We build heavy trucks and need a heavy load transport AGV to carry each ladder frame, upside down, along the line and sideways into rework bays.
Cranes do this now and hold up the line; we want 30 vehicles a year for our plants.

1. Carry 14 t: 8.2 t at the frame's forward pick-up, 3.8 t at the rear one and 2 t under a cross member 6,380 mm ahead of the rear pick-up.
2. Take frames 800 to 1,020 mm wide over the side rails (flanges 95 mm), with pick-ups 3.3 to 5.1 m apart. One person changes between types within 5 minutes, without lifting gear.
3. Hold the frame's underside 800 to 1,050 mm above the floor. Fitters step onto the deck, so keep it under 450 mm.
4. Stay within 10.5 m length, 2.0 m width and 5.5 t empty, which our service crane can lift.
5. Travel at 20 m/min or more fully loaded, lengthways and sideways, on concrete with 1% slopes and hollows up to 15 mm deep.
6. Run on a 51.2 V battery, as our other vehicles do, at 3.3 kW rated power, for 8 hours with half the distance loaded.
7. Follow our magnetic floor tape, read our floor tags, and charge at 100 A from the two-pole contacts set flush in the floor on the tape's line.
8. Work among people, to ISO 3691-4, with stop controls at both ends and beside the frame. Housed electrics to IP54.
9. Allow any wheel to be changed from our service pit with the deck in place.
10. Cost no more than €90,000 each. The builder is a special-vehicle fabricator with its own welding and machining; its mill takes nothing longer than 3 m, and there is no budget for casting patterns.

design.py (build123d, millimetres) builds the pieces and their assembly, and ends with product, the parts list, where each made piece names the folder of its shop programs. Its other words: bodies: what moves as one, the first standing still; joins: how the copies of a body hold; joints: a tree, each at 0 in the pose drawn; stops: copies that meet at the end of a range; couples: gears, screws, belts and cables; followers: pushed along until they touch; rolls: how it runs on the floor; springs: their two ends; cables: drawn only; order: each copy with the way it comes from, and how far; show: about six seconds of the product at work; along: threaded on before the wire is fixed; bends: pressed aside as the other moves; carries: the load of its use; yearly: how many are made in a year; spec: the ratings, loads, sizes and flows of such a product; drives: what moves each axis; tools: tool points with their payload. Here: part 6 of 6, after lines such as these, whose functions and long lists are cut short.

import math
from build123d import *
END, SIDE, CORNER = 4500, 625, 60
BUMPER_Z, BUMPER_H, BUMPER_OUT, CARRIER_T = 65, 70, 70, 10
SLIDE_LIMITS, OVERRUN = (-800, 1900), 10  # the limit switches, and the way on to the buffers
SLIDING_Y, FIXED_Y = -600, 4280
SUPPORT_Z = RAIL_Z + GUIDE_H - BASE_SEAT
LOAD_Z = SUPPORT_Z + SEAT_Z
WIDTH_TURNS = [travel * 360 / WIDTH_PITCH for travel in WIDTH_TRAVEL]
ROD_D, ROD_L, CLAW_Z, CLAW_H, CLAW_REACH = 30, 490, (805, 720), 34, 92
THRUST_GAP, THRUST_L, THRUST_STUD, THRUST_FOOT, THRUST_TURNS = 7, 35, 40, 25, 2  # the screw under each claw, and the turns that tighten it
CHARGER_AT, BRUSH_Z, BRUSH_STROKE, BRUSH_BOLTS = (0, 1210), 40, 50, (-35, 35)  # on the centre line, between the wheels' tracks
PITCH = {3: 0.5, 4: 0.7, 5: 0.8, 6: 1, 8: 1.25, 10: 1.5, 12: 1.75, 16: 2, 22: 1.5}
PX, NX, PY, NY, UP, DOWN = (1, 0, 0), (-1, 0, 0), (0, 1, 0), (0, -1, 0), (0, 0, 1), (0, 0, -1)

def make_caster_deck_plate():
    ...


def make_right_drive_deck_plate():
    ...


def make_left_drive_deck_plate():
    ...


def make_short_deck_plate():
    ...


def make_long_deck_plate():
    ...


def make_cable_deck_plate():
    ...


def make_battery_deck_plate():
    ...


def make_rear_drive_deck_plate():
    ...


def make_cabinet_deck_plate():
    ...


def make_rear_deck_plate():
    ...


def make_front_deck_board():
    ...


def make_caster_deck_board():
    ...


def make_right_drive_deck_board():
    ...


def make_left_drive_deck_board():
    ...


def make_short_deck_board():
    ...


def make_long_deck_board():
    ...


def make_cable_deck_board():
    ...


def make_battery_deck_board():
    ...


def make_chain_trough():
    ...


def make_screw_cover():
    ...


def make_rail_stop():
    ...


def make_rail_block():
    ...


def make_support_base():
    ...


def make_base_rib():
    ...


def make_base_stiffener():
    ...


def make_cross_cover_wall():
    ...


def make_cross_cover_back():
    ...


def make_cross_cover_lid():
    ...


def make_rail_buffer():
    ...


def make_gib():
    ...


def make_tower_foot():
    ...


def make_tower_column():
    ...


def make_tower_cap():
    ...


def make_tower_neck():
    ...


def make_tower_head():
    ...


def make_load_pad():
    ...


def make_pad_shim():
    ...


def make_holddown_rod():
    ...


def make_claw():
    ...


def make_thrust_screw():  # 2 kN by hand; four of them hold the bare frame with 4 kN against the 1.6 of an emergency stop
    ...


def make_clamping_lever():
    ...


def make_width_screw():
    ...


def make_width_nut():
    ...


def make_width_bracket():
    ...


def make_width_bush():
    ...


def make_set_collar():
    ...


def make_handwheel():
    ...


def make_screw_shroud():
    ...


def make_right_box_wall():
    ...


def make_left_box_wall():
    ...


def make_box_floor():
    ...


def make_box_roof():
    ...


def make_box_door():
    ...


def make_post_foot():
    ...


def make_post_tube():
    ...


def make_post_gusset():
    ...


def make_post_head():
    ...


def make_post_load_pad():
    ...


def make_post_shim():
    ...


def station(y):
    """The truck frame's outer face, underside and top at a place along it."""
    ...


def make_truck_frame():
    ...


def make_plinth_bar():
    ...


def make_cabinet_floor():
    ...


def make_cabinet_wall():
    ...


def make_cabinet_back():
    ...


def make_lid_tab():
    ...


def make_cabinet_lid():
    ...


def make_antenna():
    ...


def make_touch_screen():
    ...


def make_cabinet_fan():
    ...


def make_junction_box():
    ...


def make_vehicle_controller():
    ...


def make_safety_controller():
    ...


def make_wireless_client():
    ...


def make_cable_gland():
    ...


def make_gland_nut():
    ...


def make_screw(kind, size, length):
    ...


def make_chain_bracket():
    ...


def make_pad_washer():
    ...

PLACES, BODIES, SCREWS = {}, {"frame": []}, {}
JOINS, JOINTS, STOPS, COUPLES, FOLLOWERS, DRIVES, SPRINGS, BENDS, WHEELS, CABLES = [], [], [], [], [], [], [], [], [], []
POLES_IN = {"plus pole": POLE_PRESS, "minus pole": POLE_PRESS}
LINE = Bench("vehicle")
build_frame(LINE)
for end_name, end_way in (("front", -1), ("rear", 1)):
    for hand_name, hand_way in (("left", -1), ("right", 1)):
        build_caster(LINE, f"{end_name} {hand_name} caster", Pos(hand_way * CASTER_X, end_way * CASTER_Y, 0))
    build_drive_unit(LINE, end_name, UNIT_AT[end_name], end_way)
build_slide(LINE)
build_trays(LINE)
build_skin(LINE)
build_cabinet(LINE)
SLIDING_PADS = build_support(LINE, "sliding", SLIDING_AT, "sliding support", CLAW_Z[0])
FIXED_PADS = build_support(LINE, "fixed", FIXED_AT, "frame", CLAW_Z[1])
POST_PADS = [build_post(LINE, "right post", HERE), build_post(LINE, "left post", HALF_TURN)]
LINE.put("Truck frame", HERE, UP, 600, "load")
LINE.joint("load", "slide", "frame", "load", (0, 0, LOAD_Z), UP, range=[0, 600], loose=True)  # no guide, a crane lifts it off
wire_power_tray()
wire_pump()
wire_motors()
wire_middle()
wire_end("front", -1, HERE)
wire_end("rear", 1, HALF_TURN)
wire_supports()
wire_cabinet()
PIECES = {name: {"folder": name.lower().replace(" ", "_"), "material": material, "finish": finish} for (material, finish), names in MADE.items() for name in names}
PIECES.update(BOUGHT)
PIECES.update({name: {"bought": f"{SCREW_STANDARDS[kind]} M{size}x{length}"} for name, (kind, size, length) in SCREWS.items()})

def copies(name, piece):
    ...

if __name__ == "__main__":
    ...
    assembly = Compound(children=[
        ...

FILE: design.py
        *copies("Caster deck plate", make_caster_deck_plate()),  # Caster deck plate
        *copies("Right drive deck plate", make_right_drive_deck_plate()),  # Right drive deck plate
        *copies("Left drive deck plate", make_left_drive_deck_plate()),  # Left drive deck plate
        *copies("Short deck plate", make_short_deck_plate()),  # Short deck plate
        *copies("Long deck plate", make_long_deck_plate()),  # Long deck plate
        *copies("Cable deck plate", make_cable_deck_plate()),  # Cable deck plate
        *copies("Battery deck plate", make_battery_deck_plate()),  # Battery deck plate
        *copies("Rear drive deck plate", make_rear_drive_deck_plate()),  # Rear drive deck plate
        *copies("Rear deck plate", make_rear_deck_plate()),  # Rear deck plate
        *copies("Front deck board", make_front_deck_board()),  # Front deck board
        *copies("Caster deck board", make_caster_deck_board()),  # Caster deck board
        *copies("Right drive deck board", make_right_drive_deck_board()),  # Right drive deck board
        *copies("Left drive deck board", make_left_drive_deck_board()),  # Left drive deck board
        *copies("Short deck board", make_short_deck_board()),  # Short deck board
        *copies("Long deck board", make_long_deck_board()),  # Long deck board
        *copies("Cable deck board", make_cable_deck_board()),  # Cable deck board
        *copies("Battery deck board", make_battery_deck_board()),  # Battery deck board
        *copies("Cabinet deck plate", make_cabinet_deck_plate()),  # Cabinet deck plate
        *copies("Plinth bar", make_plinth_bar()),  # Plinth bar
        *copies("Chain trough", make_chain_trough()),  # Chain trough
        *copies("Chain bracket", make_chain_bracket()),  # Chain bracket
        *copies("Screw cover", make_screw_cover()),  # Screw cover
        *copies("Rail block", make_rail_block()),  # Rail block
        *copies("Rail stop", make_rail_stop()),  # Rail stop
        *copies("Cabinet floor", make_cabinet_floor()),  # Cabinet floor
        *copies("Cabinet wall", make_cabinet_wall()),  # Cabinet wall
        *copies("Cabinet back", make_cabinet_back()),  # Cabinet back
        *copies("Lid tab", make_lid_tab()),  # Lid tab
        *copies("Cable gland", make_cable_gland()),  # Cable gland
        *copies("Gland nut", make_gland_nut()),  # Gland nut
        *copies("Antenna", make_antenna()),  # Antenna
        *copies("Vehicle controller", make_vehicle_controller()),  # Vehicle controller
        *copies("Safety controller", make_safety_controller()),  # Safety controller
        *copies("Wireless client", make_wireless_client()),  # Wireless client
        *copies("Touch screen", make_touch_screen()),  # Touch screen
        *copies("Cabinet fan", make_cabinet_fan()),  # Cabinet fan
        *copies("Cabinet lid", make_cabinet_lid()),  # Cabinet lid
        *copies("Support base", make_support_base()),  # Support base
        *copies("Base rib", make_base_rib()),  # Base rib
        *copies("Base stiffener", make_base_stiffener()),  # Base stiffener
        *copies("Width bracket", make_width_bracket()),  # Width bracket
        *copies("Width bush", make_width_bush()),  # Width bush
        *copies("Width screw", make_width_screw()),  # Width screw
        *copies("Handwheel", make_handwheel()),  # Handwheel
        *copies("Set collar", make_set_collar()),  # Set collar
        *copies("Width nut", make_width_nut()),  # Width nut
        *copies("Gib", make_gib()),  # Gib
        *copies("Rail buffer", make_rail_buffer()),  # Rail buffer
        *copies("Tower foot", make_tower_foot()),  # Tower foot
        *copies("Tower column", make_tower_column()),  # Tower column
        *copies("Tower cap", make_tower_cap()),  # Tower cap
        *copies("Tower neck", make_tower_neck()),  # Tower neck
        *copies("Tower head", make_tower_head()),  # Tower head
        *copies("Pad shim", make_pad_shim()),  # Pad shim
        *copies("Load pad", make_load_pad()),  # Load pad
        *copies("Pad washer", make_pad_washer()),  # Pad washer
        *copies("Holddown rod", make_holddown_rod()),  # Holddown rod
        *copies("Claw", make_claw()),  # Claw
        *copies("Thrust screw", make_thrust_screw()),  # Thrust screw
        *copies("Clamping lever", make_clamping_lever()),  # Clamping lever
        *copies("Screw shroud", make_screw_shroud()),  # Screw shroud
        *copies("Right box wall", make_right_box_wall()),  # Right box wall
        *copies("Box floor", make_box_floor()),  # Box floor
        *copies("Box roof", make_box_roof()),  # Box roof
        *copies("Box door", make_box_door()),  # Box door
        *copies("Left box wall", make_left_box_wall()),  # Left box wall
        *copies("Junction box", make_junction_box()),  # Junction box
        *copies("Cross cover lid", make_cross_cover_lid()),  # Cross cover lid
        *copies("Cross cover wall", make_cross_cover_wall()),  # Cross cover wall
        *copies("Cross cover back", make_cross_cover_back()),  # Cross cover back
        *copies("Post foot", make_post_foot()),  # Post foot
        *copies("Post tube", make_post_tube()),  # Post tube
        *copies("Post gusset", make_post_gusset()),  # Post gusset
        *copies("Post head", make_post_head()),  # Post head
        *copies("Post shim", make_post_shim()),  # Post shim
        *copies("Post load pad", make_post_load_pad()),  # Post load pad
        *copies("Truck frame", make_truck_frame()),  # Truck frame
        *copies("Button screw M3x10", make_screw("Button", 3, 10)),  # Button screw M3x10
        *copies("Button screw M4x10", make_screw("Button", 4, 10)),  # Button screw M4x10
        *copies("Button screw M5x8", make_screw("Button", 5, 8)),  # Button screw M5x8
        *copies("Button screw M5x10", make_screw("Button", 5, 10)),  # Button screw M5x10
        *copies("Button screw M5x12", make_screw("Button", 5, 12)),  # Button screw M5x12
        *copies("Button screw M5x16", make_screw("Button", 5, 16)),  # Button screw M5x16
        *copies("Button screw M6x30", make_screw("Button", 6, 30)),  # Button screw M6x30
        *copies("Button screw M8x35", make_screw("Button", 8, 35)),  # Button screw M8x35
        *copies("Button screw M10x20", make_screw("Button", 10, 20)),  # Button screw M10x20
        *copies("Button screw M10x25", make_screw("Button", 10, 25)),  # Button screw M10x25
        *copies("Cap screw M3x6", make_screw("Cap", 3, 6)),  # Cap screw M3x6
        *copies("Cap screw M4x10", make_screw("Cap", 4, 10)),  # Cap screw M4x10
        *copies("Cap screw M4x12", make_screw("Cap", 4, 12)),  # Cap screw M4x12
        *copies("Cap screw M5x10", make_screw("Cap", 5, 10)),  # Cap screw M5x10
        *copies("Cap screw M5x12", make_screw("Cap", 5, 12)),  # Cap screw M5x12
        *copies("Cap screw M5x16", make_screw("Cap", 5, 16)),  # Cap screw M5x16
        *copies("Cap screw M5x20", make_screw("Cap", 5, 20)),  # Cap screw M5x20
        *copies("Cap screw M6x12", make_screw("Cap", 6, 12)),  # Cap screw M6x12
        *copies("Cap screw M6x16", make_screw("Cap", 6, 16)),  # Cap screw M6x16
        *copies("Cap screw M6x20", make_screw("Cap", 6, 20)),  # Cap screw M6x20
        *copies("Cap screw M6x25", make_screw("Cap", 6, 25)),  # Cap screw M6x25
        *copies("Cap screw M6x30", make_screw("Cap", 6, 30)),  # Cap screw M6x30
        *copies("Cap screw M8x16", make_screw("Cap", 8, 16)),  # Cap screw M8x16
        *copies("Cap screw M8x25", make_screw("Cap", 8, 25)),  # Cap screw M8x25
        *copies("Cap screw M8x30", make_screw("Cap", 8, 30)),  # Cap screw M8x30
        *copies("Cap screw M8x40", make_screw("Cap", 8, 40)),  # Cap screw M8x40
        *copies("Cap screw M10x16", make_screw("Cap", 10, 16)),  # Cap screw M10x16
        *copies("Cap screw M10x20", make_screw("Cap", 10, 20)),  # Cap screw M10x20
        *copies("Cap screw M10x50", make_screw("Cap", 10, 50)),  # Cap screw M10x50
        *copies("Cap screw M10x100", make_screw("Cap", 10, 100)),  # Cap screw M10x100
        *copies("Cap screw M12x30", make_screw("Cap", 12, 30)),  # Cap screw M12x30
        *copies("Cap screw M12x35", make_screw("Cap", 12, 35)),  # Cap screw M12x35
        *copies("Cap screw M12x40", make_screw("Cap", 12, 40)),  # Cap screw M12x40
        *copies("Cap screw M12x45", make_screw("Cap", 12, 45)),  # Cap screw M12x45
        *copies("Cap screw M12x50", make_screw("Cap", 12, 50)),  # Cap screw M12x50
        *copies("Cap screw M12x60", make_screw("Cap", 12, 60)),  # Cap screw M12x60
        *copies("Cap screw M12x80", make_screw("Cap", 12, 80)),  # Cap screw M12x80
        *copies("Cap screw M16x35", make_screw("Cap", 16, 35)),  # Cap screw M16x35
        *copies("Cap screw M16x50", make_screw("Cap", 16, 50)),  # Cap screw M16x50
        *copies("Countersunk screw M6x12", make_screw("Countersunk", 6, 12)),  # Countersunk screw M6x12
        *copies("Countersunk screw M6x16", make_screw("Countersunk", 6, 16)),  # Countersunk screw M6x16
        *copies("Countersunk screw M6x20", make_screw("Countersunk", 6, 20)),  # Countersunk screw M6x20
        *copies("Countersunk screw M10x35", make_screw("Countersunk", 10, 35)),  # Countersunk screw M10x35
        *copies("Set screw M5x10", make_screw("Set", 5, 10)),  # Set screw M5x10
        *copies("Set screw M8x10", make_screw("Set", 8, 10)),  # Set screw M8x10
    ])

SWIVELS = [joint["name"] for joint in JOINTS if joint["name"].endswith("swivel")]
CLAW_DROP = {name: round(SUPPORT_Z + claw_z - THRUST_GAP - THRUST_L - THRUST_TURNS * PITCH[12] - station(y - THRUST_FOOT / 2)[2], 2)
             for name, y, claw_z in zip(("sliding", "fixed"), (SLIDING_Y, FIXED_Y), CLAW_Z)}
CLAWS = {f"{support} {hand} tower hold-down": way_down for support, way_down in CLAW_DROP.items() for hand in ("left", "right")}
THRUST_SCREWS = [joint["name"] for joint in JOINTS if joint["type"] == "screw"]
product = {
    "name": "Low-deck guided vehicle for truck frames, 14 t",
    "yearly": 30,
    "pieces": PIECES,
    "bodies": BODIES,
    "joins": JOINS,
    "joints": JOINTS,
    "stops": STOPS,
    "couples": COUPLES,
    "followers": FOLLOWERS,
    "drives": DRIVES,
    "springs": SPRINGS,
    "bends": BENDS,
    "cables": CABLES,
    "rolls": {"along": list(NY), "wheels": WHEELS},
    "tools": [{"on": SLIDING_PADS[0], "at": [0, SLIDING_Y, LOAD_Z], "payload_kg": 14000}],
    "carries": [{"on": SLIDING_PADS, "newtons": 80000}, {"on": FIXED_PADS, "newtons": 37000}, {"on": POST_PADS, "newtons": 20000}],
    "order": LINE.steps,
    "show": [
        {"move": {f"{claw}.turn": 180 for claw in CLAWS}, "seconds": 0.5},
        {"move": {f"{claw}.slide": -way_down for claw, way_down in CLAWS.items()}, "seconds": 0.2},
        {"move": dict.fromkeys(THRUST_SCREWS, 360 * THRUST_TURNS), "seconds": 0.3},
        {"move": {"roll": 1500}, "seconds": 1.3},
        {"move": dict.fromkeys(SWIVELS, 90), "seconds": 0.8},
        {"move": {**dict.fromkeys(SWIVELS + THRUST_SCREWS, 0), **{f"{claw}.slide": 0 for claw in CLAWS}}, "seconds": 0.5},
        {"move": {f"{claw}.turn": 0 for claw in CLAWS}, "seconds": 0.4},
        {"move": {"load": 500, "brush": BRUSH_STROKE, **POLES_IN}, "seconds": 0.7},
        {"move": {"support slide": SLIDE_LIMITS[1], "sliding width": WIDTH_TURNS[0], "fixed width": WIDTH_TURNS[0]}, "seconds": 1.7},
    ],
    # The mass is an estimate; the hours are for half of the way loaded. The body is open below; IP54 is that of the housed electrics
    "spec": {"grams": 4600000, "size": [None, 2 * (END + BUMPER_OUT), None], "volts": 51.2, "watts": 3300, "ip": 54, "run_hours": 8},
}
